Small hospital and food laboratories run a few ELISA plates a day. Between reaction steps every well must be emptied, refilled with buffer and emptied again. By hand this is slow and uneven, and a badly washed well gives a false result. They need a bench washer for 96-well ELISA plates with a built-in incubator for two more, run by one person in gloves.

It takes standard plates: 127.76 x 85.48 mm, 14.35 mm high, 8 x 12 wells at 9 mm pitch. It connects to the laboratory's bottle set: wash buffer, rinse water and a sealed waste bottle with a float contact, all on hoses of 4 mm bore, plus a spill drain of 6 mm bore. Mains is 230 V through an IEC 60320 C14 inlet. Surfaces are wiped daily with 70% ethanol. Nothing may move under the user's hand.

We are an instrument maker with an assembly and test hall and a small machine shop. Suppliers nearby cast, forge, turn, stamp, extrude, print, fold sheet, bend tube, mould plastics and rubber, and build electronics.

| Need | Target or limit |
|---|---|
| Fill per well | 50 to 300 µl |
| Liquid left after emptying | 5 µl at most |
| Full plate, three wash cycles | 5 min at most |
| Incubator | two lidded plates, 37 ± 1 °C, in a room at 15 to 30 °C |
| Bench space, all covers open, without hoses | 450 x 450 mm, 500 mm high |
| Mass | 9 kg at most |
| Force to open or shut a cover | 8 N at most |
| Cleaning | plate holder and wetted head come out without tools |
| Safety | IEC 61010-1; a spilled plate (40 ml) stays off live parts |
| Volume | 1,000 a year for five years |
| Factory cost | 900 euros at most |

## Design

**Fitting the plate's path and a warm well on 450 mm of bench**

1. **Wash twelve wells at a time.** Three cycles over eight rows make 24 visits, so each may take 300 / 24 = 12.5 s. Filling a row takes 12 x 0.3 = 3.6 ml, or 0.9 s from a 250 ml/min pump. The rest is left for lowering, emptying and stepping. A head for all 96 wells would be faster, but needs 192 needles instead of 24, which works against the cost limit. An eight-needle head needs the plate turned, which takes 42 mm more plate and 36 mm more travel, and it makes 36 visits with only 8.3 s each.

2. **Move the plate front to back; the head only rises and falls.** At home the plate lies in front, free for loading, while the needles stand over a priming trough behind it. The first row is 26.5 mm away and the last another 63 mm. With 1.5 mm over, the travel is 91 mm.

3. **Put the incubator beside the wash bay, its plates one behind the other.** Behind the bay, even a lid turned across, 160 mm deep, would start at the drive frame's back, at 259 mm, and end at 419 mm. Open, it leans 41 mm further back, and the wash cover reaches 32 mm in front: 492 mm in all. With the plates end to end, the 182 mm bay and 256 mm of plates leave 12 mm for every wall. As chosen, the case is 400 mm wide.

**Emptying wells whose floors are never quite level**

4. **Two needles per well.** The suction needle is 1.6 mm tube with a 1.2 mm bore. The filling needle is 1.1 mm tube and ends 4 mm higher. Both fit a 6.6 mm well with about 1 mm to the wall.

5. **Let the head float.** A rigid head either stops short and leaves liquid or presses on the plate. Here the arm goes 14.05 mm down to the well floors and 0.75 mm further, while the head stays behind on two upright 4 mm pins. It rests on its tips with its own weight, about 2 N or 0.17 N per needle. A play of 0.3 mm over 25 mm of pin lets it rock by 0.7°. A 5° bevel keeps each tip 0.14 mm open on one side. The head can rise 16 mm, more than the whole 14.8 mm dip, so a plate seated up to 3 mm too high lifts it; a higher one would strike the tips from the side.

6. **Suck with air.** A second liquid pump of 250 ml/min would starve the other needles as soon as one well runs dry. A diaphragm pump moves 10 l/min, forty times as much, and draws on the sealed waste bottle, so no waste passes through it.

7. **One acetal manifold, 120 x 28 x 22 mm.** It has a 3.2 mm gallery for suction and one for supply, each with four tubes. The needles are welded into a 2 mm plate of 316 steel, sealed by a silicone gasket, so buffer meets no adhesive.

**Two drives on one folded sheet**

8. **A 3 mm steel frame carries both guides and both motors.** Two folds replace machined brackets and their alignment. The carrier's screw has 8 mm lead: 0.04 mm a step at 200 steps a turn. The head's has 2 mm: 2 / (π x 7) = 0.09, so any thread friction above 0.09 holds the head with the power off.

**Forty millilitres above a mains supply**

9. **Give the spill its own way out.** Six holes through carrier and slide lead to a sloping tray and a rear drain. The collar round the tray's drive slot stands 2.5 mm above its rim. A bulkhead separates the wet side from the board and the supply, which stands 10 mm above the base.

10. **Mould the shell in one piece, 3 mm ABS V0.** A folded metal case has seams along the bay and the console; 5,000 shells can carry a mould. Foam gaskets close the display window and the incubator's floor. The lid's two lugs pass through slots outside the incubator's well, where a spill could run off the heat plate onto mains parts. So each slot opens into a walled pocket that stands on a lobe of the floor's gasket, and a nylon washer seals the lug's screw. A full pocket presses on the foam with 0.0115 m x 9,810 N/m³ = 113 Pa; squeezed by a third, the foam presses back with over 10,000 Pa.

11. **Make the base of 3 mm aluminium.** In steel of the same thickness it would weigh 2 kg more and bring the washer to 9.4 kg.

**Keeping plates warm and hands safe**

12. **Heat from below through a 5 mm aluminium plate.** Raised pads touch the wells inside the plates' skirts; a flat plate would leave about 2.5 mm of air there. In a 15 °C room, lid and underside lose about 8 W/m²K x 0.036 m² x 22 K = 6.3 W each, 12.7 W together. The heater gives 15 W and has a 55 °C cut-out.

13. **A tinted cover that stays where it is left.** Disc springs clamp each hinge with 186 N. Four faces x 186 N x 0.2 x 3.2 mm give 0.48 N m, against about 0.12 N m from the cover's weight. It is lifted by a lip that stands 8 mm out from its lower edge, which takes 0.6 N m / 118 mm = 5.1 N. The carrier's handle ends behind the shut cover: a longer one would need a notch 9 mm high, which lets a fingertip in. The edge stands 1 mm over the deck, whose rounding adds 0.6 mm, so the gap is 1.6 mm. A magnet in the shut cover closes two reed contacts in series that enable the motors; with only one, a stuck contact would leave them live under an open cover.

**How the pieces are made**

- *Moulded:* shell and bezel (ABS V0), cover (PC), lid (PC V0), tray, trough and corner blocks (PP), stay (PA6-GF30), button (acetal). They need draft and even walls; cross holes are drilled afterwards.
- *Milled:* carrier, manifold and hinge blocks (acetal), heat plate (aluminium). At this volume, thick exact blocks don't justify moulds. Pockets have round corners or relieved ones.
- *Lasered, most of them folded:* base, slide, panels and walls (aluminium), frame and pump bracket (steel), arm, guard and needle plate (stainless). Inside bend radius is one thickness.
- *Sawn from stock:* nut block, lid lugs, comb, distributor, pricker rest, needles and their hubs.
- *Cut from sheet:* silicone gasket by laser, foam gaskets by die.

**Bought:** guides, steppers with lead screws, pumps, valve block, 24 V 75 W supply, mains inlet with fuse and switch, touch display, heater mat, sensors, hose fittings and fasteners. An electronics supplier builds the control board.

**Order of assembly**

1. Press the nuts into the base; fit feet and earth stud.
2. Build guides, motors, nut block and arm on the frame; screw it down.
3. Add distributor, tray, bay wall, bulkhead, pumps, supply, rear panel and board. Lay wires and hoses.
4. Fit display, heat plate, lid and hinge blocks to the shell; plug in its leads and close the case.
5. Screw on the slide. Lower the finished head onto its pins, push on its tubes, and lay the carrier on its dowels.
6. Hang the cover and its stay.

**Check against the brief**

- *Plates, bottle set, mains inlet:* met. The nest leaves 0.32 and 0.36 mm a side; the bottle ports fit 4 mm bore, the drain 6 mm, and the inlet is a C14.
- *Fill 50 to 300 µl:* to be tested, above all for evenness along the row.
- *5 µl left:* to be tested.
- *Three cycles in 5 min:* to be tested; 12.5 s are available per visit.
- *37 ± 1 °C:* to be tested; the calculated losses leave only 2 W in hand.
- *Bench space:* met, 400 x 390 mm and 421 mm high with both covers open, within 450 x 450 and 500 mm. The open wash cover reaches 32 mm in front of the case.
- *Mass:* met, 7.45 of 9 kg.
- *Cover force:* to be tested; estimated at 5.1 N to open and up to 6 N to shut. The incubator's lid takes about 0.7 N.
- *Use in gloves:* to be tested on the touch screen and in the incubator, where a finger has 13.6 mm at each end of a plate.
- *Cleaning:* met for the head when parked at its travelling height, where it needs 29 mm of lift and has 31.5 mm; at the top of its lift the shell's brow blocks it. Carrier, trough and head lift out by hand once the tubes are pulled; the eye in the carrier's handle is only 12.5 mm from front to back, so the carrier must still be tried in gloves. If they don't fit, it needs another grip, as the shut cover and the nest leave the eye hardly any room to grow. Brushing the galleries needs a hex key for their plugs.
- *Nothing moves under a hand:* missed at the cover's left side, where a finger fits between cover and case and reaches the moving slide. Elsewhere it rests on the cover's two magnetic contacts, to be tested. A guard must fill the left gap, which is up to 22 mm wide. The stay swings in it and leaves only 5 mm beside the cover, so the guard's shape and its fixing to the case have to be worked out.
- *Daily ethanol:* to be tested, above all on the cover's clamped hinge lugs.
- *IEC 61010-1 and spills:* to be tested; the spill test must include the incubator lid's slots.
- *Volume:* not shown. The processes suit it, but the hours for 5,000 milled pieces and 24,000 welded needles a year have to be worked out.
- *Cost:* not costed; parts and labour must be added up against 900 euros before release. The twelve-well head, the folded frame and the motors bought with their screws serve it.

A trade-off I accept: the tray's drain falls only 2 mm to the rear port, so it empties slowly.

Three points stay open. No switch reports a head lifted by a badly seated plate, and at full rise its pins may bind if friction exceeds about 0.3; one must be added that stops the wash. Nothing reports a first cover contact that sticks; from then on only the second guards the hand, so the board must read each contact separately, over a third wire. A spill can leave about 0.4 ml in each lug's pocket, where it has to dry; the pockets need a way to be rinsed and drained.

To the buyer: the model that follows doesn't yet have the guard for the gap at the cover's left. This holds up its release, because until the guard is made and tested a finger can be caught.

design.py (build123d, millimetres) builds the pieces and their assembly, and ends with product, the parts list, where each made piece names the folder of its shop programs. Its other words: bodies: what moves as one, the first standing still; joins: how the copies of a body hold; joints: a tree, each at 0 in the pose drawn; after: joints that move first; holds_by: the pair that keeps a setting, or hand, or load; lifts_off: kept on by its weight, or free to be pulled out; stops: copies that meet at the end of a range; loops: pins that close a linkage; couples: gears, screws, belts and cables; springs: their two ends; order: each copy with the way it comes from, and how far; show: about six seconds of the product at work; comes_out: pulls right out; along: threaded on before the wire is fixed; yearly: how many are made in a year; spec: the ratings, loads, sizes and flows of such a product; harnesses: wires and cables with their ends, holds and runs, cut to length. Part 1 of 4:

FILE: design.py
"""Twelve-channel microplate strip washer with touch screen and two-plate incubator."""
from functools import cache
from math import asin, cos, degrees, dist, radians, sin, tan

from build123d import *


# Case. The origin is on the bench, under the middle of the front edge.
WIDTH, DEPTH, CORNER, EDGE, WALL = 400, 330, 14, 5, 3
FOOT_H, BASE_T, BASE_INSET = 12, 3, 2
RIM = FOOT_H + BASE_T
DRAFT, LEFT_LEAN, BAY_DRAFT, CHEEK_DRAFT = 2, 5.5, 3, 1
DECK_Z, RECESS_Z, LEDGE_Z, TOP_Z, HOOD_Z, BROW_Z = 70, 66, 84, 202, 210, 186
SLOPE_Y, SLOPE_Z, SLOPE = 20, 92, 22.5  # foot of the console's slope, and its lean from upright
BAY_X, BAY_LEFT, BAY_RIGHT, BAY_BACK, BAY_COVE, HOOD_RIGHT = -86, -170, 12, 115, 4, 24
PAD_AT, PAD_H = (BAY_LEFT - 14, 19), 6
FEET = [(x, y) for x in (-172, 172) for y in (26, DEPTH - 26)]
PILLAR_H, CONSOLE_PILLAR = 40, 60
CASE_BOSSES = [(-160, 55), (50, 14), (145, 14)]
RIB_T, RIB_DEEP, RIB_YS = 1.6, 3, (110, 275)  # the side walls stand on the base by these ribs
BOSS_FEET = [(x, y, RIM + h) for (x, y), h in zip(CASE_BOSSES, (PILLAR_H, CONSOLE_PILLAR, CONSOLE_PILLAR))]
PANEL_W, PANEL_H, PANEL_T, PANEL_FOOT = 346, 110, 3, 18  # rear panel
PANEL_SCREWS = [(x, PANEL_H - 7) for x in (-150, 0, 150)]
PANEL_FEET = [(x, DEPTH - WALL - 12) for x in (-120, 0, 120)]

# Display
SCREEN_X, SCREEN_Z, SCREEN_W, SCREEN_H = 106, 148, 118, 77
BEZEL_W, BEZEL_H, BEZEL_T, BEZEL_BOSS, BEZEL_BOSS_D, DISPLAY_T = 147, 100, 2.5, 8.5, 6, 7
GLASS, SEAL_T, SEAL_GAP = (123, 84, 1), 1, 0.7  # the screen's gasket, drawn free and squeezed by 30%
BEZEL_SCREWS = [(x, y) for x in (-65, 65) for y in (-40, 40)]
WINDOW_W, WINDOW_H = (2 * c + BEZEL_BOSS_D + 0.4 for c in BEZEL_SCREWS[-1])  # its corners centre the bezel's bosses

# Incubator and its lid
LID_X, LID_Y, LID_W, LID_L, LID_H, LID_WALL, GRIP_W, GRIP_Z = 105.5, 195, 160, 218, 9, 3, 32, 1.5
WELL_W, WELL_L, WELL_R, WELL_Z = 155, 194, 5, 192.5  # takes two lidded SBS plates, with 13.6 for a finger at each end
HEAT_T, HEAT_NESTS, HEAT_NEST_R, HEAT_PAD, HEAT_LEAD_IN = 5, (-47, 47), 2.6, (110, 74, 2), 1.5  # the wells stand on pads inside the plates' skirts
FOAM_T, FOAM_W, FOAM_GAP, FOAM_LOBE = 3, 4, 2, (16, 14)  # the well's gasket, drawn free and squeezed by a third; a lobe seals round each of the lid's lugs
HEAT_SCREWS = [(x, y) for x in (-50, 50) for y in (-105, 105)]
KNUCKLE_R, LUG_W, LUG_T, LUG_L, EAR_T, LID_PIN, LID_PIN_L, LID_OPEN = 3, 5, 8, 17, 4.5, 2.5, 22, 104  # hinge under the lid's rear edge
LID_AXIS_Y, LID_AXIS_Z, LID_HEEL, LID_LUGS = LID_Y + LID_L / 2 - KNUCKLE_R, TOP_Z + KNUCKLE_R, 5, (-63.5, 63.5)

# Cover, hinges and stay. The cover's points are (y, z) from its axis, as it lies shut.
COVER_X, COVER_W, COVER_T, COVER_OPEN, COVER_PULL = -76.5, 171, 2.5, 83, 50
HINGE_Z, HINGE_OFF, HINGE_W, HINGE_SLOT, HINGE_SLOT_Z, HINGE_R, HINGE_DROP, HINGE_SCREW, COVER_LUG = 205.5, 6, 14, 7, -7, 4.5, 20, 13, 2.5
WASHER_T, DISC_T, DISC_FITTED = 0.8, 0.4, 0.45  # a disc spring, 0.6 high when free, gives each hinge its friction
HINGES, HINGE_GAP = (-68, 68), HINGE_W + 0.2  # the hinge screw draws the cover's lugs onto the block
HINGE_Y = BAY_BACK + (HINGE_Z - DECK_Z) * tan(radians(BAY_DRAFT)) - HINGE_OFF / cos(radians(BAY_DRAFT))
COVER_CROWN, COVER_NOSE, COVER_TOE = (-63.5, -23.5), (-119, -71.5), (-114, DECK_Z - HINGE_Z)
MAGNET_D, MAGNET_L, COVER_MAGNET, COVER_GRIP, STAY_EYE = 5, 4, (-109.3, -130.5), (-118, -134.5), (-2, -38)
STAY_X, STAY_T, STAY_W, STAY_HUB, BUTTON_Y, BUTTON_Z, BUTTON_D, BUTTON_HEAD, BUTTON_SEAT = -170.5, 4, 13, 8.2, 99, 152, 7, 12, 1.4

# SBS plate, wells 96
PLATE_L, PLATE_W, PLATE_H, PITCH, ROWS, COLUMNS, WELL_DEPTH = 127.76, 85.48, 14.35, 9, 8, 12, 10.9

# Carrier; x is measured from the bay's middle
CARRIER_W, CARRIER_FRONT, CARRIER_REAR, CARRIER_Z, CARRIER_T = 146, 16, 152, 71, 11.5
CARRIER_TOP = CARRIER_Z + CARRIER_T
NEST_L, NEST_W, NEST_Y, NEST_DEPTH, NEST_RELIEF, LEAD_IN = 128.4, 86.2, 68, 3, 5, 0.6  # SBS nest
NEST_Z = CARRIER_TOP - NEST_DEPTH
HANDLE_FRONT, HANDLE_W, HANDLE_T, HANDLE_BAR = 6, 47, 6, 3.5  # the handle ends behind the shut cover
BLOCK_W, BLOCK_H, BLOCK_LEG, BLOCK_LEAD_IN, PEG_D, PEG_L = 16, 8, (CARRIER_W - NEST_L) / 2, (3, 6), 3.1, 2.5
BLOCK_SCREW, BLOCK_PEGS = (BLOCK_LEG / 2, BLOCK_LEG / 2), [(-5.2, BLOCK_LEG / 2), (BLOCK_LEG / 2, -5.2)]  # from the plate's corner
PIN_D, PIN_HOLE, CARRIER_PINS, CARRIER_LIFT = 4, 3.98, [(-68.5, NEST_Y), (68.5, NEST_Y)], 2.5  # the carrier lifts off two dowels in the slide
POST_X, POST_Y, POST_FOOT, POST_FOOT_D, POST_H, BUFFER_X, BUFFER_Z = 78, 128, 12, 9, 10, 64, 79.5
NEEDLE_Y, TROUGH_L, TROUGH_W, TROUGH_H, TROUGH_T = 126, 110, 24, 11.5, 2  # priming trough behind the plate
SPILL_D, SPILLS = 6, [(s * x, y) for x, y in ((45, 28), (45, 108), (TROUGH_L / 2, NEEDLE_Y)) for s in (-1, 1)]  # an overflow drops through carrier and slide
SLIDE_T, SLIDE_W, SLIDE_FRONT, SLIDE_REAR, SLIDE_RAIL = 3, 158, 20, 140, 14
TRAVEL = 91  # from the priming trough to row H, and 1.5 over

# Wash head
HEAD_L, HEAD_W, HEAD_H, HEAD_Z, HEAD_R, HEAD_EDGE = 120, 28, 22, 125.5, 3, 2
TIP_Z, LIFT_UP, LIFT_DOWN = 97, 8, 15  # at the bottom the tips stand 0.5 over the trough's floor
DIP, SETTLE = TIP_Z - (NEST_Z + PLATE_H - WELL_DEPTH), 0.75  # the arm goes on past the wells' floors, and the head settles level on its tips
HEAD_PLUG, PLUG_BALL, HEAD_BORE, PORT_D, PORT_THREAD = (5, 5), 4, 3.2, 3, 6.5  # each plug presses a PTFE ball into its gallery's mouth
PLUG_SEAT = HEAD_PLUG[1] + (PLUG_BALL + (PLUG_BALL ** 2 - HEAD_BORE ** 2) ** 0.5) / 2
SUCTION, SUPPLY = (-2.7, 15), (2.8, 11.6)  # galleries (y, z) in the manifold
ASPIRATE_D, ASPIRATE_Y, DISPENSE_D, DISPENSE_Y, NEEDLE_WALL, NEEDLE_SEAT, DISPENSE_SHORT, TIP_BEVEL = 1.6, -1.5, 1.1, 1.6, 0.2, 6, 4, 5
HUB_D, HUB_WALL, HUB_L = 2.4, 0.3, 8
SOLE_L, SOLE_W, SOLE_T, SOLE_R, SOLE_THREAD = 106, 23, 2, 3, 7.5  # needle plate, sunk in the manifold's underside
SOLE_SCREWS = [(x, y) for x in (-42, 0, 42) for y in (-8.5, 8.5)]
GASKET_L, GASKET_W, GASKET_T, GROOVE = 104.4, 7, 1.5, (105.4, 11, 1.2)  # drawn free and squeezed by a fifth
NEEDLES = [(k - (COLUMNS - 1) / 2) * PITCH for k in range(COLUMNS)]  # pitch 9
PORT_PITCH, HEAD_SCREW_X, HEAD_SCREW_Z, HEAD_SCREW_SINK = 8.5, 54, 6, 4
PORTS = [(k - 3.5) * PORT_PITCH for k in range(8)]
SUCTION_PORTS, SUPPLY_PORTS = PORTS[0::2], PORTS[1::2]
VENTS = [(-4.5 * PORT_PITCH, SUPPLY), (4.5 * PORT_PITCH, SUCTION)]
TUBE_BORE, NIPPLE_THREAD, NIPPLE_HEX, NIPPLE_TAIL = 2, 5, 2, 5
COMB_L, COMB_T, COMB_H, COMB_Y, COMB_Z, TOOTH_T, TOOTH_H, TOOTH_GAP = 116, 12, 32, NEEDLE_Y + HEAD_W / 2, 110, 3, 7, 3
FLOAT, FLOAT_PIN_L, FLOAT_PLAY = 16, 32, 0.3  # on two upright pins the head can rise further than the arm dips, and rock by 0.7 degrees
FLOAT_PINS = [(x, COMB_Y + 7.5) for x in (-45, 45)]
ARM_T, ARM_Z, ARM_BAR = 3, 141, 140
ARM_FRONT, SEAT_Y, SEAT_Z = COMB_Y + COMB_T + ARM_T, COMB_Y + TOOTH_T + 0.5, COMB_Z + TOOTH_H
SPLIT_L, SPLIT_W, SPLIT_H, SPLIT_X, SPLIT_Y, SPLIT_SCREWS, ARM_NECK = 92, 20, 45, 10, 188, (-14, 14), 58  # distributor
SPLIT_PLUG, SPLIT_BORE, SPLIT_SUCTION, SPLIT_SUPPLY = (6, 12), 5, (0, 30), (4, 39)  # its galleries (y, z)

# Drives
FRAME_T, FRAME_W, FRAME_FRONT, UPRIGHT_Y, SHELF_Z, SHELF_FRONT = 3, 56, 86, 256, 166, 202
FLOOR_Z = RIM + FRAME_T
RAIL_H, RAIL_PITCH, RUNNER_L, RUNNER_H, RUNNER_HOLES = 8, 25, 34.7, 13, (15, 20)  # miniature profile rail 12
DRIVE_RAIL_L, DRIVE_RAIL_Y, DRIVE_Y, DRIVE_Z, DRIVE_SCREW_L = 150, 167.5, 119, 42.5, 150
LIFT_RAIL_L, LIFT_RAIL_Z, LIFT_Z, LIFT_Y, LIFT_SCREW_L = 70, 119, 119.5, 226, 60
MOTOR_S, MOTOR_L, MOTOR_HOLES, MOTOR_PILOT, NUT_PCD, NUT_T, NUT_BORE = 42.3, 34, 31, 22, 16, 3.5, 10.7  # NEMA 17, Tr8
NUT_BLOCK_L, NUT_BLOCK_W, NUT_BLOCK_WEB, NUT_BLOCK_FOOT, SLIDE_SCREWS = 30, 28, 14, 5, (-10, 10)
NUT_BLOCK_LOW, NUT_BLOCK_TOP = FLOOR_Z + RUNNER_H - DRIVE_Z, CARRIER_Z - SLIDE_T - DRIVE_Z
STOP_X, STOP_HEAD, DRIVE_LEAD, LIFT_LEAD = 11.5, 8.5, 8, 2
DRIVE_STOPS = [(x, y) for y in (DRIVE_Y - (RUNNER_L + STOP_HEAD) / 2, DRIVE_Y + TRAVEL + (RUNNER_L + STOP_HEAD) / 2) for x in (-STOP_X, STOP_X)]
LIFT_STOPS = (LIFT_Z - LIFT_DOWN - (RUNNER_L + STOP_HEAD) / 2, LIFT_Z + LIFT_UP + (RUNNER_L + STOP_HEAD) / 2)
SENSOR_X, SENSOR_S, SENSOR_L, SENSOR_HOLES, DRIVE_SENSOR_Y, LIFT_SENSOR_Z = 18.5, 8, 26, (-6, 6), 116, 134

# Bay wall, splash guard and drip tray
LINER_T, LINER_Y, LINER_SILL, LINER_TOP, LINER_FOOT = 1.5, 174, 105, 198, 14
LINER_LEFT, LINER_RIGHT, LINER_WINDOW, LINER_LINTEL = BAY_LEFT - 1, BAY_RIGHT + 1, 84, 191.5
LINER_FEET = [(x, y) for x in (LINER_LEFT - 9.5, LINER_RIGHT + 9.5) for y in (130, 160)]
GUARD_T, GUARD_W, GUARD_Z, GUARD_TOP, GUARD_SCREWS = 1, 140, 96.5, 119, [(-62, 112), (62, 112)]
REST_W, REST_L, REST_H, REST_Y, REST_Z, REST_SCREWS = 25, 20, 38, 140, 98, [(4, 8), (4, 30)]
PRICKERS = {0.6: (-19.5, -5), 1: (-7, -5)}  # wire and place
TRAY_T, TRAY_W, TRAY_FRONT, TRAY_REAR, TRAY_SLOT, TRAY_PILLAR = 2, 132, 12, 246, 18, 45
TRAY_TOP, TRAY_LOW, TRAY_FALL = RIM + TRAY_PILLAR + TRAY_T, 48, 1.5  # its floor falls toward the middle of the front
OUTLET_Y, OUTLET_Z, OUTLET_THREAD, OUTLET_TURN, ELBOW_DROP = 22, 42, 8, 120, 7
TRAY_PILLARS = [(x, y) for x in (-50, 50) for y in (40, 225)]

# Pumps, valves and electrics
PUMP_X, PUMP_Y, PUMP_Z, PUMP_EARS, PUMP_BARBS, BRACKET_T = -14, 284, 53, (-27, 27), (-11, 11), 3
HATCH_AT, HATCH, HATCH_CUT, HATCH_SCREWS = (PUMP_X, 50), (88, 78, 4), (64, 70, 4), (-38, 38)  # in the rear panel, for changing the pump's tube
BULKHEAD_X, BULKHEAD_TOP, GROMMET_AT, GROMMET_D = 27.5, 184, (181, 34), 20
BULKHEAD_FEET = [(BULKHEAD_X + 9.5, y) for y in (30, 145, 290)]
PUMP_FEET = [(x, PUMP_Y + 11) for x in (-24, 24)]
VACUUM_X, VACUUM_Y, VACUUM_BARBS, VACUUM_BARB_Z = 64, 228, (-10, 10), 50
VACUUM_FEET = [(x, y) for x in (-14, 14) for y in (-25, 25)]
SUPPLY_X, SUPPLY_Y, SUPPLY_LIFT, SUPPLY_HOLES = 143, 205, 10, [(x, y) for x in (-38, 38) for y in (-37, 37)]
BOARD_X, BOARD_Y, BOARD_W, BOARD_L, BOARD_T, BOARD_PILLAR = 112, 95, 130, 90, 1.6, 8
BOARD_HOLES = [(x, y) for x in (-BOARD_W / 2 + 5, BOARD_W / 2 - 5) for y in (-BOARD_L / 2 + 5, BOARD_L / 2 - 5)]
VALVE_AT, VALVE_INLETS, VALVE_SCREWS = (-135, 84), (-12, 12), (-24, 24)  # on the rear panel: x, and height over the base
WASTE_AT, DRAIN_AT, VACUUM_AT, EXHAUST_AT = (-156, 40), (-145, 18), (54, 50), (74, 50)
SOCKET_AT, INLET_AT, EARTH_AT, VENTS_AT = (56, 22), (136, 42), (100, 22), (85, 82)
BASE_EARTH, EARTH_WASHER, EARTH_NUTS = (112, 285), 0.5, (0.5, 5.8)
DRAINS = [(-145, 296), (-175, 200), (10, 262), (10, 90)]  # a leak leaves the wet side by these
INLET_CUT, INLET_SCREWS, ROCKER_Y, ROCKER_THROW, TERMINAL_PITCH = (27.5, 47.5), (-20, 20), 14, 18, 9.5
HEATER, REED, REED_AT = (120, 170, 4), (20, 6, 5), (10, 10.2, DECK_Z - WALL)  # the steppers run only while the shut cover's magnet closes both reeds
INLET_PINS, INLET_TABS = [(-7, -15.5), (7, -15.5), (0, -11.5)], [(-6, ROCKER_Y), (6, ROCKER_Y), (0, -11.5)]
ROCKER_Z, ROCKER_HEEL, ROCKER_OVERRUN, TRUNNION_D, TRUNNION_SPAN = 1, (8.2, -1), 0.05, 2, 15  # the rocker's pivot and stops
POLES, POLE_L, POLE_W, SLEEVE_D, SLEEVE_L = (-3.75, 3.75), 9, 4.8, 4.4, 9  # each pole of the switch has a spring, a plunger and a contact blade
SPRING_D, SPRING_WIRE, SPRING_RATE, SPRING_FREE, SPRING_FITTED, SPRING_SEAT = 2.5, 0.3, 0.86, 9, 7, 2  # nine active coils
PLUNGER_D, PLUNGER_L, PLUNGER_NOSE, PLUNGER_NECK, PLUNGER_BALL = 2.6, 6.5, 1.8, 1.1, 2
BLADE_L, BLADE_W, BLADE_T, BLADE_HEAD, CONTACT_D = 5, 4.5, 0.8, 4, 1.6
FLOOR_TIES = [(55, 157, 105), (-15, 183, 0), (-48, 236, 90), (89, 162, 90), (89, 230, 90)]  # x, y, heading
UPRIGHT_TIES = (90, 150)
TAP_DRILL, TAP_RUN = {2: 1.6, 3: 2.5, 4: 3.3, 5: 4.2, 8: 6.8}, 1.5


def rise(run, angle):
    return run * tan(radians(angle))


def swung(point, angle):
    """A point (y, z) turned about x."""
    (y, z), a = point, radians(angle)
    return y * cos(a) - z * sin(a), y * sin(a) + z * cos(a)


def outline(*corners):
    """A face through corners (u, v) or (u, v, radius)."""
    with BuildSketch() as face:
        Polygon(*[c[:2] for c in corners], align=None)
        for u, v, *radius in corners:
            if radius:
                fillet(face.vertices().sort_by_distance((u, v, 0))[0], radius[0])
    return face.sketch


def facing(point, way):
    """The place at a point whose z axis points that way."""
    return Plane(point, z_dir=way).location


def bore(holes):
    """Cuts holes (place, diameter, depth, tapped); a tapped one has its drill run on below the thread."""
    for place, d, depth, tapped in holes:
        with Locations(place):
            Cylinder(d / 2, depth, align=DOWN, mode=Mode.SUBTRACT)
            if tapped:
                Cylinder(TAP_DRILL[d] / 2, depth + TAP_RUN, align=DOWN, mode=Mode.SUBTRACT)


def drilled(moulding, holes):
    with BuildPart() as piece:
        add(moulding)
        bore(holes)
    return piece.part


def grid(*pitches):
    return [(u * pitches[0] / 2, v * pitches[1] / 2) for u in (-1, 1) for v in (-1, 1)]


def rail_holes(length):
    count = int((length - 10) // RAIL_PITCH) + 1
    return [(k - (count - 1) / 2) * RAIL_PITCH for k in range(count)]


X, Y, Z = Vector(1, 0, 0), Vector(0, 1, 0), Vector(0, 0, 1)
UP = (Align.CENTER, Align.CENTER, Align.MIN)
DOWN = (Align.CENTER, Align.CENTER, Align.MAX)
ON_SCREEN = Location((SCREEN_X, SLOPE_Y + rise(SCREEN_Z - SLOPE_Z, SLOPE), SCREEN_Z), (90 - SLOPE, 0, 0))
ON_PANEL = Location((0, DEPTH - WALL, RIM), (90 + DRAFT, 0, 0))  # the rear panel's outer face; z points into the case
ON_HINGES = [Location((COVER_X + x, HINGE_Y, HINGE_Z), (-BAY_DRAFT, 0, 0)) for x in HINGES]
ON_COVER = Location((COVER_X, HINGE_Y, HINGE_Z), (COVER_PULL - COVER_OPEN, 0, 0))
STAY_Y, STAY_Z = (a + b for a, b in zip((HINGE_Y, HINGE_Z), swung(STAY_EYE, -COVER_OPEN)))
STAY_L = dist((STAY_Y, STAY_Z), (BUTTON_Y, BUTTON_Z))
BUTTON_X = BAY_LEFT - rise(BUTTON_Z - BUTTON_D / 2 - DECK_Z, CHEEK_DRAFT)


@cache
def case_block(t):
    """The drafted block from which the case is carved, t inside its skin."""
    low, high = RIM - t, HOOD_Z + 10
    with BuildPart() as block:
        with BuildSketch(Plane.XZ):
            add(outline(*[(-WIDTH / 2 + t + rise(z - RIM, LEFT_LEAN), z) for z in (high, low)], *[(WIDTH / 2 - t - rise(z - RIM, DRAFT), z) for z in (low, high)]))
        extrude(amount=2 * DEPTH, both=True)
        with BuildSketch(Plane.YZ):
            add(outline(*[(t + rise(z - RIM, DRAFT), z) for z in (high, low)], *[(DEPTH - t - rise(z - RIM, DRAFT), z) for z in (low, high)]))
        extrude(amount=WIDTH, both=True, mode=Mode.INTERSECT)
        fillet(block.edges().group_by(Axis.Z)[1], CORNER - t)
    return block.part


def creases(part):
    """The edges above the rim at which two faces meet at an angle."""
    normals = {}
    for face in part.faces():
        for edge in face.edges():
            normals.setdefault(edge, []).append(face.normal_at(edge @ 0.5))
    return [edge for edge, n in normals.items() if n[0].dot(n[-1]) < 0.99 and edge.center().Z > RIM + 1]


def case_section(t, skyline, front=None):
    """The block under a skyline (y, z, radius) and under one seen from the front (x, z, radius), with its edges rounded."""
    with BuildPart() as section:
        add(case_block(t))
        for plane, line in [(Plane.YZ, skyline)] + [(Plane.XZ, front)] * bool(front):
            with BuildSketch(plane):
                add(outline((line[0][0], -20), *line, (DEPTH + 20, line[-1][1]), (DEPTH + 20, -20)))
                if t:
                    offset(amount=-t)
            extrude(amount=WIDTH, both=True, mode=Mode.INTERSECT)
        fillet(creases(section.part), EDGE - t)
    return section.part


def bay_back(z):
    return BAY_BACK + rise(z - DECK_Z, BAY_DRAFT)


def case_console(t):
    """The deck and, to its right, the ledge, the slope for the display and the flat top."""
    return case_section(t, [(-20, LEDGE_Z - 9), (SLOPE_Y, SLOPE_Z, 6), (SLOPE_Y + rise(TOP_Z - SLOPE_Z, SLOPE), TOP_Z, 8)],
                        [(-WIDTH, DECK_Z), (BAY_RIGHT, DECK_Z, BAY_COVE), (BAY_RIGHT + rise(200, BAY_DRAFT), DECK_Z + 200)])


def case_hood(t):
    """The left half: the bay's sloping cheek, the brow and the raised top behind it."""
    with BuildPart() as hood:
        add(case_section(t, [(-20, DECK_Z - 12), (7, DECK_Z - 12, 6), (116, TOP_Z, 8), (136, TOP_Z, 20), (160, HOOD_Z, 20)]))
        split(bisect_by=Plane((HOOD_RIGHT - t, 0, TOP_Z), z_dir=(-1, 0, -rise(1, CHEEK_DRAFT))))
        with BuildPart(mode=Mode.SUBTRACT):
            with BuildSketch(Plane.XY.offset(DECK_Z - t)):
                add(outline((BAY_LEFT - 13 - t, -30), (60, -30), (60, 160), (BAY_LEFT - t, 160), (BAY_LEFT - t, 88 + t / 2), (BAY_LEFT - 4.5 - t, 82 + t / 2), (BAY_LEFT - 13 - t, 20)))
            extrude(amount=HOOD_Z, taper=-CHEEK_DRAFT)
            split(bisect_by=Plane((0, BAY_BACK + t, DECK_Z), z_dir=(0, -1, rise(1, BAY_DRAFT))))
        if not t:
            fillet([e for e in hood.edges().filter_by(Axis.X) if abs(e.center().Z - TOP_Z) < 0.1 and e.center().Y < 125 and e.length > 100], WALL)
    return hood.part


@cache
def case_hull(t):
    """The closed form of the shell (t = 0), or the room in it (t = WALL)."""
    with BuildPart() as hull:
        add(case_console(t))
        add(case_hood(t))
        with BuildPart():  # pad at the cheek's foot
            with BuildSketch(Plane.XY.offset(DECK_Z - 5)):
                with Locations(PAD_AT):
                    RectangleRounded(13 - 2 * t, 20 - 2 * t, 4.5 - t)
            pad = extrude(amount=5 + PAD_H - t, taper=BAY_DRAFT)
            fillet(pad.edges().group_by(Axis.Z)[-1], 3.5 - t)
        if t:  # one room behind the bay
            with BuildSketch(Plane.YZ):
                add(outline(*[(bay_back(z) + t, z) for z in (TOP_Z - t, RIM)], (DEPTH - 30, RIM), (DEPTH - 30, TOP_Z - t)))
            extrude(amount=HOOD_RIGHT + 10)
        with BuildSketch(Plane.XY.offset(RECESS_Z - t)):  # recess under the carrier
            add(outline((-177 - t, 14 - t, 3 + t), (-4 + t, 14 - t, 3 + t), (-4 + t, BAY_BACK + 10), (-167.5 - t, BAY_BACK + 10), (-167.5 - t, 84 + t / 2), (-177 - t, 34)))
        recess = extrude(amount=DECK_Z - RECESS_Z + 1, taper=-DRAFT, mode=Mode.PRIVATE)
        add(split(recess, Plane((0, BAY_BACK + t, DECK_Z), z_dir=(0, -1, rise(1, BAY_DRAFT))), mode=Mode.PRIVATE), mode=Mode.SUBTRACT)
        with BuildSketch(Plane.XY.offset(WELL_Z)):  # incubator well
            with Locations((LID_X, LID_Y)):
                RectangleRounded(WELL_W + 2 * t, WELL_L + 2 * t, WELL_R + t)
        extrude(amount=TOP_Z - WELL_Z + 1, taper=-DRAFT, mode=Mode.SUBTRACT)
    return hull.part


@cache
def shell_moulding():
    with BuildPart() as shell:
        add(case_hull(0))
        add(case_hull(WALL), mode=Mode.SUBTRACT)
        with BuildSketch(Plane.XZ.offset(-BAY_BACK + 5)):  # the bay is open behind, under the brow
            add(outline((BAY_LEFT + 1, DECK_Z - 10), (BAY_RIGHT - 1, DECK_Z - 10), (BAY_RIGHT - 2.5, BROW_Z, 2), (BAY_LEFT + 2.5, BROW_Z, 2)))
        extrude(amount=-20, mode=Mode.SUBTRACT)
        with BuildSketch(Plane.XY.offset(DECK_Z - 10)):  # opening over the drip tray
            with Locations((BAY_X, 80)):
                RectangleRounded(TRAY_W - 16, 124, 5)
        extrude(amount=10, mode=Mode.SUBTRACT)
        with BuildSketch(Plane(ON_SCREEN)):
            Rectangle(WINDOW_W, WINDOW_H)
        extrude(amount=WALL + 1, both=True, mode=Mode.SUBTRACT)
        with BuildSketch(Plane(ON_PANEL)):  # notch for the rear panel
            add(outline((-PANEL_W / 2 + 6, -5), (PANEL_W / 2 - 6, -5), (PANEL_W / 2 - 8, PANEL_H - 14, 4), (-PANEL_W / 2 + 8, PANEL_H - 14, 4)))
        extrude(amount=WALL + 1, both=True, mode=Mode.SUBTRACT)
        for (x, y, z), top in zip(BOSS_FEET, (RECESS_Z - 2, LEDGE_Z + 3, LEDGE_Z + 3)):  # bosses for M3 inserts
            with Locations((x, y, z)):
                Cone(4, 4 + rise(top - z, 0.6), top - z, align=UP)
                Cone(1.9, 1.8, top - z - 1, align=UP, mode=Mode.SUBTRACT)
                Cylinder(2, 6, align=UP, mode=Mode.SUBTRACT)
        with Locations(*[(LID_X + x, LID_Y + y, WELL_Z - FOAM_GAP) for x, y in HEAT_SCREWS]):
            Cone(3, 3.2, 9, align=UP)
            Cone(1.18, 1.1, 8.8, align=UP, mode=Mode.SUBTRACT)
        with BuildPart():  # rib for the stay button's screw
            with Locations((BUTTON_X - WALL - 1, BUTTON_Y, BUTTON_Z - 4)):
                Cone(2.6, 3.3, 40, align=UP)
            add(case_hull(1), mode=Mode.INTERSECT)
        with BuildPart():
            with BuildSketch(Plane.XY.offset(RIM)):
                with Locations(*[(s * (WIDTH / 2 - WALL), y) for s in (-1, 1) for y in RIB_YS]):
                    Rectangle(2 * RIB_DEEP, RIB_T)
            extrude(amount=130, taper=-0.55)
            add(case_block(1), mode=Mode.INTERSECT)
        with Locations(*[(LID_X + x, LID_AXIS_Y, TOP_Z) for x in LID_LUGS]):  # for the lid's lugs
            Box(LUG_T + 0.5, LUG_W + 0.4, WALL, align=DOWN, mode=Mode.SUBTRACT)
        with BuildSketch(Plane((LID_X, LID_AXIS_Y + LID_HEEL, WELL_Z - FOAM_GAP))):  # this rib carries the open lid's heel down to the heat plate
            Rectangle(WELL_W, RIB_T)
        extrude(amount=TOP_Z - WELL_Z, taper=-1)
        with Locations(*[(LID_X + x, LID_AXIS_Y + LID_HEEL, WELL_Z - FOAM_GAP) for x in LID_LUGS]):  # room for the gasket's lobes
            Box(FOAM_LOBE[0] + 1, 2 * RIB_T, FOAM_GAP, align=UP, mode=Mode.SUBTRACT)
        with BuildSketch(Plane.XY.offset(WELL_Z)):  # with the well's wall and the rib, these close a pocket round each lug
            with Locations(*[(LID_X + x + s * 6, LID_AXIS_Y - 1) for x in LID_LUGS for s in (-1, 1)]):
                Rectangle(RIB_T, 12)
        extrude(amount=TOP_Z - WELL_Z - 1, taper=-1)
        with Locations((*PAD_AT, DECK_Z + PAD_H)):  # dimple in the pad
            Cylinder(1.2, 0.6, align=DOWN, mode=Mode.SUBTRACT)
    return shell.part


def shell_holes():
    """Cross holes, drilled after moulding."""
    return [*[(at * facing((0, HINGE_OFF - 0.1, -HINGE_SCREW), -Y), 3.2, WALL + 1, False) for at in ON_HINGES],
            *[(ON_PANEL * facing((x, y, -WALL - 0.1), -Z), 3.4, WALL + 1, False) for x, y in PANEL_SCREWS],
            (facing((BUTTON_X + 0.1, BUTTON_Y, BUTTON_Z), X), 2.3, WALL + 5, False)]


def make_shell():
    return drilled(shell_moulding(), shell_holes())


def in_tool(*points):
    """Points of the shut cover in the cover's own frame, whose z is the mould's pull."""
    return [(*swung(p[:2], -COVER_PULL), *p[2:]) for p in points]


def cover_rim():
    """The cheeks' edge, from the hinge to the toe."""
    return in_tool((2.5, 10.2), (2.5, 6.8), (-5.5, 4, 2), (-5.5, -12, 8), (12, -53, 2), (-105, -112), (-105, COVER_TOE[1], 2), (-125, COVER_TOE[1]))


def cover_below():
    """All that lies beyond the cover's rim."""
    rim = cover_rim()
    with BuildPart() as below:
        with BuildSketch(Plane.YZ):
            add(outline(*rim, (-250, rim[-1][1]), (-250, -120), (80, -120), (80, rim[0][1])))
        extrude(amount=COVER_W, both=True)
    return below.part


def cover_cheek(point):
    """Half the cover's width at a point of its cheek."""
    return COVER_W / 2 - rise(in_tool(point)[0][1] + 45, CHEEK_DRAFT)


@cache
def cover_hull(t):
    """The closed form of the cover (t = 0), or the room in it."""
    rear, crown, nose, toe, heel = in_tool((12, 13), COVER_CROWN, COVER_NOSE, (COVER_TOE[0] + 1, COVER_TOE[1] - 13), (40, -100))
    with BuildPart() as hull:
        with BuildSketch(Plane.YZ) as side:
            with BuildLine():
                ThreePointArc(rear, crown, nose)
                Polyline(nose, toe, heel, rear)
            make_face()
            fillet(side.vertices().sort_by_distance((*nose, 0))[0], 5)
            if t:
                offset(amount=-t)
        extrude(amount=COVER_W, both=True)
        for s in (-1, 1):
            split(bisect_by=Plane((s * (COVER_W / 2 - t), 0, -45), z_dir=(-s, 0, -rise(1, CHEEK_DRAFT))))
        fillet([e for f in hull.faces() if abs(f.normal_at().X) > 0.9 for e in f.edges() if e.center().Z > -5], 3.5 - t)
        with BuildSketch(Plane(Rot(90 - COVER_PULL, 0, 0)).offset(-COVER_NOSE[0] - 5 - t)):  # finger recess
            add(outline((-62, COVER_NOSE[1] + 16), (-41, COVER_NOSE[1] - 14, 3), (41, COVER_NOSE[1] - 14, 3), (62, COVER_NOSE[1] + 16)))
            if t:
                offset(amount=t)
        extrude(amount=20, mode=Mode.SUBTRACT)
    return hull.part


@cache
def cover_moulding():
    with BuildPart() as cover:
        add(cover_hull(0))
        add(cover_hull(COVER_T), mode=Mode.SUBTRACT)
        add(cover_below(), mode=Mode.SUBTRACT)
        with BuildSketch(Plane(Rot(90 - COVER_PULL, 0, 0)).offset(-COVER_TOE[0] - 6)):  # the front edge stands 1 over the deck, and the cover rests on its corners
            add(outline((-79, COVER_TOE[1] - 2), (79, COVER_TOE[1] - 2), (78, COVER_GRIP[1]), (-78, COVER_GRIP[1])))
        extrude(amount=12, mode=Mode.SUBTRACT)
        with BuildSketch(Plane.YZ):  # the lip by which it is lifted
            add(outline(*in_tool((COVER_TOE[0] + 1, COVER_GRIP[1]), (COVER_TOE[0] - 8, COVER_GRIP[1], 0.8), (COVER_TOE[0] - 8, COVER_GRIP[1] + 2.5, 0.8), (COVER_TOE[0] + 1, COVER_GRIP[1] + 2.5))))
        extrude(amount=40, both=True)
        with BuildPart():  # two lugs at each hinge
            with BuildSketch(*[Plane.YZ.offset(x + s * (HINGE_GAP + COVER_LUG) / 2) for x in HINGES for s in (-1, 1)]):
                Circle(HINGE_R + 0.5)
                add(outline((-HINGE_R - 0.5, 0), (HINGE_R + 0.5, 0), (HINGE_R + 0.8, 16), (-HINGE_R - 0.8, 16)))
            extrude(amount=COVER_LUG / 2, both=True)
            add(cover_hull(1), mode=Mode.INTERSECT)
    return cover.part


def cover_holes():
    """Cross holes for the hinge screws, the magnets and the stay, drilled after moulding."""
    return [*[(facing((x + s * (HINGE_GAP / 2 + COVER_LUG + 0.1), 0, 0), s * X), 3.1, HINGE_GAP + 2 * COVER_LUG + 1, False) for x, s in zip(HINGES, (-1, 1))],
            *[(facing((s * (cover_cheek(at) + 0.1), *in_tool(at)[0]), s * X), d, COVER_T + 1.5, False) for at, d in ((COVER_MAGNET, MAGNET_D + 0.1), (STAY_EYE, 5.2)) for s in (-1, 1)]]


def make_cover():
    return drilled(cover_moulding(), cover_holes())


def hinge_side():
    """The hinge block seen along its pin."""
    with BuildSketch() as side:
        add(outline((-HINGE_R, -HINGE_DROP, 1), (HINGE_OFF, -HINGE_DROP, 0.5), (HINGE_OFF, -HINGE_R - 1, 8), (HINGE_R - 0.5, HINGE_R, HINGE_R - 1), (-HINGE_R, HINGE_R, HINGE_R - 0.5)))
    return side.sketch


def make_hinge_block():
    with BuildPart() as block:
        with BuildSketch(Plane.YZ):
            add(hinge_side())
            Circle(1.55, mode=Mode.SUBTRACT)
        extrude(amount=HINGE_W / 2, both=True)
        with Locations((0, 0, HINGE_SLOT_Z)):
            Box(HINGE_SLOT, 20, 20, align=UP, mode=Mode.SUBTRACT)
        with Locations(facing((0, HINGE_OFF, -HINGE_SCREW), Y)):
            Hole(1.15)
    return block.part


STAY_JOURNAL = COVER_X - cover_cheek(STAY_EYE) - 0.3 - STAY_X
STAY_END = STAY_JOURNAL + COVER_T + 0.6


def make_stay():
    """A slotted link; the slot's end stops the cover as it opens."""
    with BuildPart() as stay:
        with BuildSketch():
            SlotCenterPoint((STAY_L / 2, 0), (0, 0), STAY_HUB + 2)
            with Locations((STAY_L - 19.1, 0)):
                SlotCenterToCenter(40, STAY_W)
                SlotCenterToCenter(38, BUTTON_D + 0.2, mode=Mode.SUBTRACT)
        extrude(amount=STAY_T)
        with Locations((0, 0, STAY_T)):
            Cone(STAY_HUB / 2, STAY_HUB / 2 - 0.1, STAY_JOURNAL - STAY_T, align=UP)
        with Locations((0, 0, STAY_JOURNAL)):
            Cylinder(2.5, STAY_END - STAY_JOURNAL, align=UP)
        with Locations((0, 0, STAY_END)):
            Cone(0.85, 0.95, STAY_END - 2, align=DOWN, mode=Mode.SUBTRACT)
    return stay.part


BUTTON_NECK = STAY_X + STAY_T + 0.4 - BUTTON_X


def make_stay_button():
    with BuildPart() as button:
        Cone(BUTTON_D / 2 - 0.05, BUTTON_D / 2, BUTTON_NECK, align=UP)
        with Locations((0, 0, BUTTON_NECK)):
            Cylinder(BUTTON_HEAD / 2, 2, align=UP)
        fillet(button.edges().group_by(Axis.Z)[-1], 1)
        with Locations((0, 0, BUTTON_NECK + 2)):
            CounterBoreHole(1.5, 2.9, 2 - BUTTON_SEAT)
    return button.part


@cache
def lid_hull(t):
    """The closed form of the incubator lid (t = 0), or the room in it."""
    with BuildPart() as hull:
        with BuildSketch():
            RectangleRounded(LID_W - 2 * t, LID_L - 2 * t, 8 - t)
        extrude(amount=LID_H - t, taper=BAY_DRAFT)
        fillet(hull.edges().group_by(Axis.Z)[-1], 3.5 - t)
        with BuildSketch():  # finger recess
            with Locations((0, -LID_L / 2)):
                RectangleRounded(GRIP_W + 2 * t, 12 + 2 * t, 2 + t)
        extrude(amount=LID_H + 1, taper=-DRAFT, mode=Mode.SUBTRACT)
    return hull.part


LUG_GAP = LUG_T + 0.6
LID_EARS = [x + s * (LUG_GAP + EAR_T) / 2 for x in LID_LUGS for s in (-1, 1)]


def lid_side():
    """The lid seen along its pin: the rear edge rolls about the pin until its flat heel lies on the shell."""
    lean = LID_OPEN - 90
    heel = LID_L / 2 - KNUCKLE_R + KNUCKLE_R / cos(radians(lean)) + rise(KNUCKLE_R, lean)
    with BuildPart() as side:
        with BuildSketch(Plane.YZ):
            add(outline((-LID_L, 0), (heel, 0, KNUCKLE_R + 0.3), (heel - rise(LID_H, lean), LID_H), (-LID_L, LID_H)))
        extrude(amount=LID_W, both=True)
    return side.part


def lid_bays():
    """The room between the lid's ears."""
    with BuildPart() as bays:
        with BuildSketch():
            for left, right in zip(LID_EARS, LID_EARS[1:]):
                with Locations(((left + right) / 2, LID_L / 2)):
                    Rectangle(right - left - EAR_T, 16)
        extrude(amount=2 * KNUCKLE_R + 0.5, taper=0.6)
    return bays.part


@cache
def lid_moulding():
    with BuildPart() as lid:
        add(lid_hull(0))
        add(lid_hull(LID_WALL), mode=Mode.SUBTRACT)
        with BuildSketch(Plane.XY.offset(GRIP_Z)):  # grip
            with Locations((0, -LID_L / 2)):
                RectangleRounded(GRIP_W + 2, 14, 2)
        extrude(amount=2)
        with BuildSketch():  # an inner wall carries the ears
            with Locations((0, LID_L / 2 - 9.5)):
                Rectangle(LID_W - LID_WALL, LID_WALL)
        extrude(amount=LID_H - 2, taper=-0.6)
        with Locations((0, LID_L / 2 - 4.5)):
            Box(2 * LID_EARS[-1] + EAR_T, 10, LID_H, align=UP)
        add(lid_bays(), mode=Mode.SUBTRACT)
        add(lid_side(), mode=Mode.INTERSECT)
    return lid.part


def lid_holes():
    """One hole from each side, through two ears."""
    return [(facing((s * LID_W / 2, LID_L / 2 - KNUCKLE_R, KNUCKLE_R), s * X), LID_PIN + 0.2, LID_PIN_L + 5, False) for s in (-1, 1)]


def make_lid():
    return drilled(lid_moulding(), lid_holes())


def lug_holes():
    return [(facing((LUG_T / 2, 0, LID_AXIS_Z - WELL_Z + FOAM_GAP), X), LID_PIN, LUG_T + 1.5, False), (facing((0, 0, 0), -Z), 3, 8.5, True)]


def make_lid_lug():
    """Pinned into the lid on the bench, it drops through the shell and is screwed to the heat plate."""
    with BuildPart() as lug:
        Box(LUG_T, LUG_W, LUG_L, align=UP)
        bore(lug_holes())
    return lug.part


def make_bezel():
    with BuildPart() as bezel:
        with BuildSketch():
            RectangleRounded(BEZEL_W, BEZEL_H, 5)
        extrude(amount=BEZEL_T, taper=DRAFT)
        fillet(bezel.edges().group_by(Axis.Z)[-1], 1)
        with BuildSketch():
            RectangleRounded(SCREEN_W, SCREEN_H, 0.5)
        extrude(amount=BEZEL_T, taper=-20, mode=Mode.SUBTRACT)
        with Locations(*BEZEL_SCREWS):
            Cone(BEZEL_BOSS_D / 2 - 0.1, BEZEL_BOSS_D / 2, BEZEL_BOSS, align=DOWN)
            Cone(1.18, 1.1, BEZEL_BOSS, align=DOWN, mode=Mode.SUBTRACT)
    return bezel.part


SEAL_EDGES, SEAL_HOLE = [(BEZEL_W - 1, BEZEL_H - 1, 4.5), (SCREEN_W + 0.6, SCREEN_H + 0.6, 1)], BEZEL_BOSS_D + 0.2


def make_screen_gasket():
    """Seals the bezel on both the glass and the shell."""
    with BuildPart() as gasket:
        with BuildSketch():
            RectangleRounded(*SEAL_EDGES[0])
            RectangleRounded(*SEAL_EDGES[1], mode=Mode.SUBTRACT)
            with Locations(*BEZEL_SCREWS):
                Circle(SEAL_HOLE / 2, mode=Mode.SUBTRACT)
        extrude(amount=SEAL_T)
    return gasket.part


def trough_hull(t):
    """The closed form of the trough (t = 0), or the room in it."""
    with BuildPart() as hull:
        with BuildSketch(Plane.XY.offset(TROUGH_H)):
            RectangleRounded(TROUGH_L - 2 * t, TROUGH_W - 2 * t, 4 - t)
        extrude(amount=t - TROUGH_H, taper=1)
        fillet(hull.edges().group_by(Axis.Z)[0], 2 - t / 2)
    return hull.part


def make_trough():
    """Takes the liquid when the head is primed; the aspirate needles empty it. Too full, it spills at its ends."""
    with BuildPart() as trough:
        add(trough_hull(0))
        add(trough_hull(TROUGH_T), mode=Mode.SUBTRACT)
        with Locations((0, 0, TROUGH_H)):
            Box(TROUGH_L + 2, 10, 2.5, align=DOWN, mode=Mode.SUBTRACT)
    return trough.part


def carrier_outline():
    """Plan of the carrier with its handle."""
    right = [(HANDLE_W / 2, HANDLE_FRONT, 2), (HANDLE_W / 2, CARRIER_FRONT, 3.5), (CARRIER_W / 2, CARRIER_FRONT, 1.5), (CARRIER_W / 2, CARRIER_REAR, 1.5)]
    return outline(*right, *[(-x, y, r) for x, y, r in reversed(right)])


NEST_CORNERS = [(x, NEST_Y + y) for x, y in grid(NEST_L - 2, NEST_W - 2)]
ON_BLOCKS = [Location((s * NEST_L / 2, y, CARRIER_TOP), (0, 0, turn))
             for y, turns in ((NEST_Y - NEST_W / 2, (180, 270)), (NEST_Y + NEST_W / 2, (90, 0)), (CARRIER_REAR - BLOCK_LEG, (90, 0))) for s, turn in zip((-1, 1), turns)]
PEG_HOLES = [at * Pos(*peg) for at in ON_BLOCKS for peg in BLOCK_PEGS]
HANDLE_EYE = (HANDLE_W - 2 * HANDLE_BAR, 12.5, 3.5)
TROUGH_SEAT = (TROUGH_L + 0.4, TROUGH_W + 0.4, 3.5)


def carrier_holes():
    """For the buffer screws and the slide's dowels."""
    return [*[(facing((x, CARRIER_FRONT, BUFFER_Z), -Y), 2, 5, True) for x in (-BUFFER_X, BUFFER_X)], *[(facing((x, y, CARRIER_Z), -Z), PIN_D + 0.3, 5, False) for x, y in CARRIER_PINS]]


def make_carrier():
    with BuildPart() as carrier:
        with BuildSketch(Plane.XY.offset(CARRIER_Z)):
            add(carrier_outline())
            with Locations((0, HANDLE_FRONT + HANDLE_BAR + HANDLE_EYE[1] / 2)):
                RectangleRounded(*HANDLE_EYE, mode=Mode.SUBTRACT)
        extrude(amount=CARRIER_T)
        with Locations((0, 0, CARRIER_Z + HANDLE_T)):
            Box(HANDLE_W + 10, 2 * (CARRIER_FRONT - 4), CARRIER_T, align=UP, mode=Mode.SUBTRACT)
        with BuildSketch(Plane.XY.offset(NEST_Z)):
            with Locations((0, NEST_Y)):  # SBS nest, corners relieved
                Rectangle(NEST_L, NEST_W)
            with Locations(*NEST_CORNERS):
                Circle(NEST_RELIEF / 2)
            with Locations((0, NEEDLE_Y)):
                RectangleRounded(*TROUGH_SEAT)
        extrude(amount=NEST_DEPTH, mode=Mode.SUBTRACT)
        with BuildSketch(Plane.XY.offset(CARRIER_TOP - LEAD_IN)):
            with Locations((0, NEST_Y)):
                RectangleRounded(NEST_L - 0.02, NEST_W - 0.02, 3)
        extrude(amount=LEAD_IN, taper=-45, mode=Mode.SUBTRACT)
        with Locations(*[(x, y, CARRIER_TOP) for x, y in SPILLS]):
            Hole(SPILL_D / 2)
        with Locations(*PEG_HOLES):
            Hole(PEG_D / 2 + 0.05, PEG_L + 0.5)
        with Locations(*[at * facing((*BLOCK_SCREW, -CARRIER_T), -Z) for at in ON_BLOCKS]):
            CounterSinkHole(1.7, 3.4, counter_sink_angle=90)
        bore(carrier_holes())
    return carrier.part


def block_hollows():
    """What core pins take out of a corner block."""
    with BuildPart() as hollows:
        with Locations((-0.7, 4.8), (4.8, -0.7)):
            Cone(2.2, 2, BLOCK_H - 3, align=UP)
        with Locations(BLOCK_SCREW):
            Cone(1.15, 1.05, BLOCK_H, align=UP)
    return hollows.part


def block_moulding():
    """An angle round the plate's corner, which is the origin; its slopes lead the plate in both ways."""
    (wide, high), middle = BLOCK_LEAD_IN, BLOCK_LEG - BLOCK_W / 2
    with BuildPart() as block:
        with BuildSketch():
            with Locations((middle, middle)):
                RectangleRounded(BLOCK_W, BLOCK_W, 1.5)
        extrude(amount=BLOCK_H, taper=1)
        fillet(block.edges().group_by(Axis.Z)[-1], 0.8)
        for z, back in ((0, 0), (BLOCK_H - high, 0.05), (BLOCK_H, wide)):
            with BuildSketch(Plane((back, back, z))):
                Rectangle(BLOCK_W, BLOCK_W, align=Align.MAX)
        loft(ruled=True, mode=Mode.SUBTRACT)
        add(block_hollows(), mode=Mode.SUBTRACT)
        with Locations(*BLOCK_PEGS):
            Cone(PEG_D / 2 - 0.05, PEG_D / 2, PEG_L, align=DOWN)
    return block.part


def block_holes():
    return [(Pos(*BLOCK_SCREW, BLOCK_H), 3, BLOCK_H + 1, True)]


def make_corner_block():
    return drilled(block_moulding(), block_holes())


def channel(half, low, height, t):
    """Section of a sheet with both edges bent up."""
    return outline((-half, low + height), (-half, low, 2 * t), (half, low, 2 * t), (half, low + height), (half - t, low + height), (half - t, low + t, t), (t - half, low + t, t), (t - half, low + height))

def slide_blank():
    low, flat, ear = CARRIER_Z - SLIDE_T, SLIDE_W / 2 - 2 * SLIDE_T - 3, POST_X + POST_FOOT_D / 2
    with BuildPart() as slide:
        with BuildSketch(Plane.XZ.offset(-SLIDE_FRONT)):
            add(channel(SLIDE_W / 2, low, SLIDE_RAIL, SLIDE_T))
        extrude(amount=SLIDE_FRONT - (POST_Y - 14))
        right = [(flat, POST_Y - 14), (flat, POST_Y - 6, 2), (ear, POST_Y - 6, 3), (ear, POST_Y + 6, 3), (flat - 6, SLIDE_REAR, 5)]
        with BuildSketch(Plane.XY.offset(low)):
            add(outline(*right, *[(-c[0], *c[1:]) for c in reversed(right)]))
        extrude(amount=SLIDE_T)
        with Locations((-POST_X, POST_Y, CARRIER_Z), (POST_X, POST_Y, CARRIER_Z)):
            Hole(1.5)
        with Locations(*[(0, DRIVE_Y + y, CARRIER_Z) for y in SLIDE_SCREWS]):
            CounterSinkHole(1.7, 3.4, counter_sink_angle=90)
        with Locations(*[(x, y, CARRIER_Z) for x, y in SPILLS]):
            Hole(SPILL_D / 2 + 1.5)
    return slide.part


def slide_holes():
    """Three in each rail."""
    return [(facing((s * SLIDE_W / 2, NEST_Y + y, CARRIER_Z + 7), s * X), 1.6, SLIDE_T + 1, False) for s in (-1, 1) for y in (-38, 0, 38)]


def dowel_holes(places, z):
    """Reamed through a 3 mm sheet."""
    return [(Pos(x, y, z), PIN_HOLE, 6, False) for x, y in places]


def make_slide():
    return drilled(slide_blank(), slide_holes() + dowel_holes(CARRIER_PINS, CARRIER_Z))


def nut_block_holes():
    return [(facing((0, NUT_BLOCK_L / 2, 0), Y), NUT_BORE, NUT_BLOCK_L + 1, False),
            *[(facing((x, y, NUT_BLOCK_LOW + NUT_BLOCK_FOOT), Z), 3.4, NUT_BLOCK_FOOT + 1, False) for y, x in grid(*RUNNER_HOLES)],
            *[(facing((0, NUT_BLOCK_L / 2, z), Y), 3, 8, True) for z in (-NUT_PCD / 2, NUT_PCD / 2)],
            *[(facing((0, y, NUT_BLOCK_TOP), Z), 3, 8, True) for y in SLIDE_SCREWS]]


def make_nut_block():  # its origin is on the lead screw
    with BuildPart() as block:
        with Locations((0, 0, NUT_BLOCK_LOW)):
            Box(NUT_BLOCK_W, NUT_BLOCK_L, NUT_BLOCK_FOOT, align=UP)
            Box(NUT_BLOCK_WEB, NUT_BLOCK_L, NUT_BLOCK_TOP - NUT_BLOCK_LOW, align=UP)
        bore(nut_block_holes())
    return block.part


FRAME_TAPS = [*[(0, DRIVE_RAIL_Y + y) for y in rail_holes(DRIVE_RAIL_L)], *[(SENSOR_X, DRIVE_SENSOR_Y + y) for y in SENSOR_HOLES]]


def make_frame():
    """Carries both guides and both motors."""
    t = FRAME_T
    with BuildPart() as frame:
        with BuildSketch(Plane.YZ):
            add(outline((FRAME_FRONT, RIM), (UPRIGHT_Y + t, RIM, 2 * t), (UPRIGHT_Y + t, SHELF_Z + t, 2 * t), (SHELF_FRONT, SHELF_Z + t), (SHELF_FRONT, SHELF_Z), (UPRIGHT_Y, SHELF_Z, t), (UPRIGHT_Y, FLOOR_Z, t), (FRAME_FRONT, FLOOR_Z)))
        extrude(amount=FRAME_W / 2, both=True)
        fillet([e for e in frame.edges().filter_by(Axis.Z) if e.center().Y < SHELF_FRONT + 1], 4)
        with BuildSketch(Plane.XY.offset(RIM)):
            with Locations(*FRAME_TAPS):
                Circle(1.5)
            with Locations(*DRIVE_STOPS):
                Circle(2.6)
        extrude(amount=t, mode=Mode.SUBTRACT)
        with BuildSketch(Plane.XZ.offset(-UPRIGHT_Y)):
            with Locations(*[(0, LIFT_RAIL_Z + z) for z in rail_holes(LIFT_RAIL_L)], *[(SENSOR_X, LIFT_SENSOR_Z + z) for z in SENSOR_HOLES]):
                Circle(1.5)
            with Locations(*[(-STOP_X, z) for z in LIFT_STOPS]):
                Circle(2.6)
        extrude(amount=-t, mode=Mode.SUBTRACT)
        with BuildSketch(Plane((0, UPRIGHT_Y, DRIVE_Z), (1, 0, 0), Y), Plane((0, LIFT_Y, SHELF_Z))):  # NEMA 17
            Circle(MOTOR_PILOT / 2 + 0.15)
            with GridLocations(MOTOR_HOLES, MOTOR_HOLES, 2, 2):
                Circle(1.7)
        extrude(amount=t, mode=Mode.SUBTRACT)
    return frame.part


def arm_blank():
    t, rear = ARM_T, UPRIGHT_Y - RUNNER_H
    with BuildPart() as arm:
        with BuildSketch(Plane.YZ):
            add(outline((SEAT_Y, SEAT_Z - t), (ARM_FRONT + t, SEAT_Z - t, 2 * t), (ARM_FRONT + t, ARM_Z - t, t), (rear - t, ARM_Z - t, t), (rear - t, LIFT_Z - 13), (rear, LIFT_Z - 13),
                        (rear, ARM_Z, 2 * t), (ARM_FRONT, ARM_Z, 2 * t), (ARM_FRONT, SEAT_Z, t), (SEAT_Y, SEAT_Z)))
        extrude(amount=ARM_BAR / 2, both=True)
        right = [(ARM_BAR / 2, SEAT_Y - 1), (ARM_BAR / 2, ARM_FRONT + 16, 2), (ARM_NECK / 2, ARM_FRONT + 16, 3), (ARM_NECK / 2, rear + 1)]
        with BuildSketch():
            add(outline(*right, *[(-c[0], *c[1:]) for c in reversed(right)]))
            with Locations((0, LIFT_Y)):
                Circle(NUT_BORE / 2, mode=Mode.SUBTRACT)
                with PolarLocations(NUT_PCD / 2, 2):
                    Circle(1.5, mode=Mode.SUBTRACT)
            with Locations(*[(SPLIT_X + x, SPLIT_Y) for x in SPLIT_SCREWS]):
                Circle(1.7, mode=Mode.SUBTRACT)
        extrude(amount=ARM_Z, mode=Mode.INTERSECT)
        with Locations(*[facing((x, rear, LIFT_Z + z), Y) for z, x in grid(*RUNNER_HOLES)]):
            Cylinder(1.7, t, align=DOWN, mode=Mode.SUBTRACT)
    return arm.part


def make_head_arm():
    return drilled(arm_blank(), dowel_holes(FLOAT_PINS, SEAT_Z))


def gallery_holes(length, plug, *galleries):
    """The threads at both ends of galleries along x."""
    return [(facing((s * length / 2, y, z), s * X), plug[0], plug[1] + 1.5, False) for y, z in galleries for s in (-1, 1)]


HEAD_PORTS = [(x, SUCTION) for x in SUCTION_PORTS] + [(x, SUPPLY) for x in SUPPLY_PORTS]
NEEDLE_ROWS = [(ASPIRATE_D, ASPIRATE_Y, SUCTION[1]), (DISPENSE_D, DISPENSE_Y, SUPPLY[1])]
POCKETS = [(SOLE_L + 0.4, SOLE_W + 0.4, SOLE_T), (*GROOVE[:2], SOLE_T + GROOVE[2])]
POCKET_R, NEEDLE_PLAY = SOLE_R + 0.2, 0.2
PLUG_DRILL = TAP_DRILL[HEAD_PLUG[0]]
PLUG_DEPTH = PLUG_SEAT - rise((PLUG_DRILL - HEAD_BORE) / 2, 31)  # the tap drill's point leaves the seat
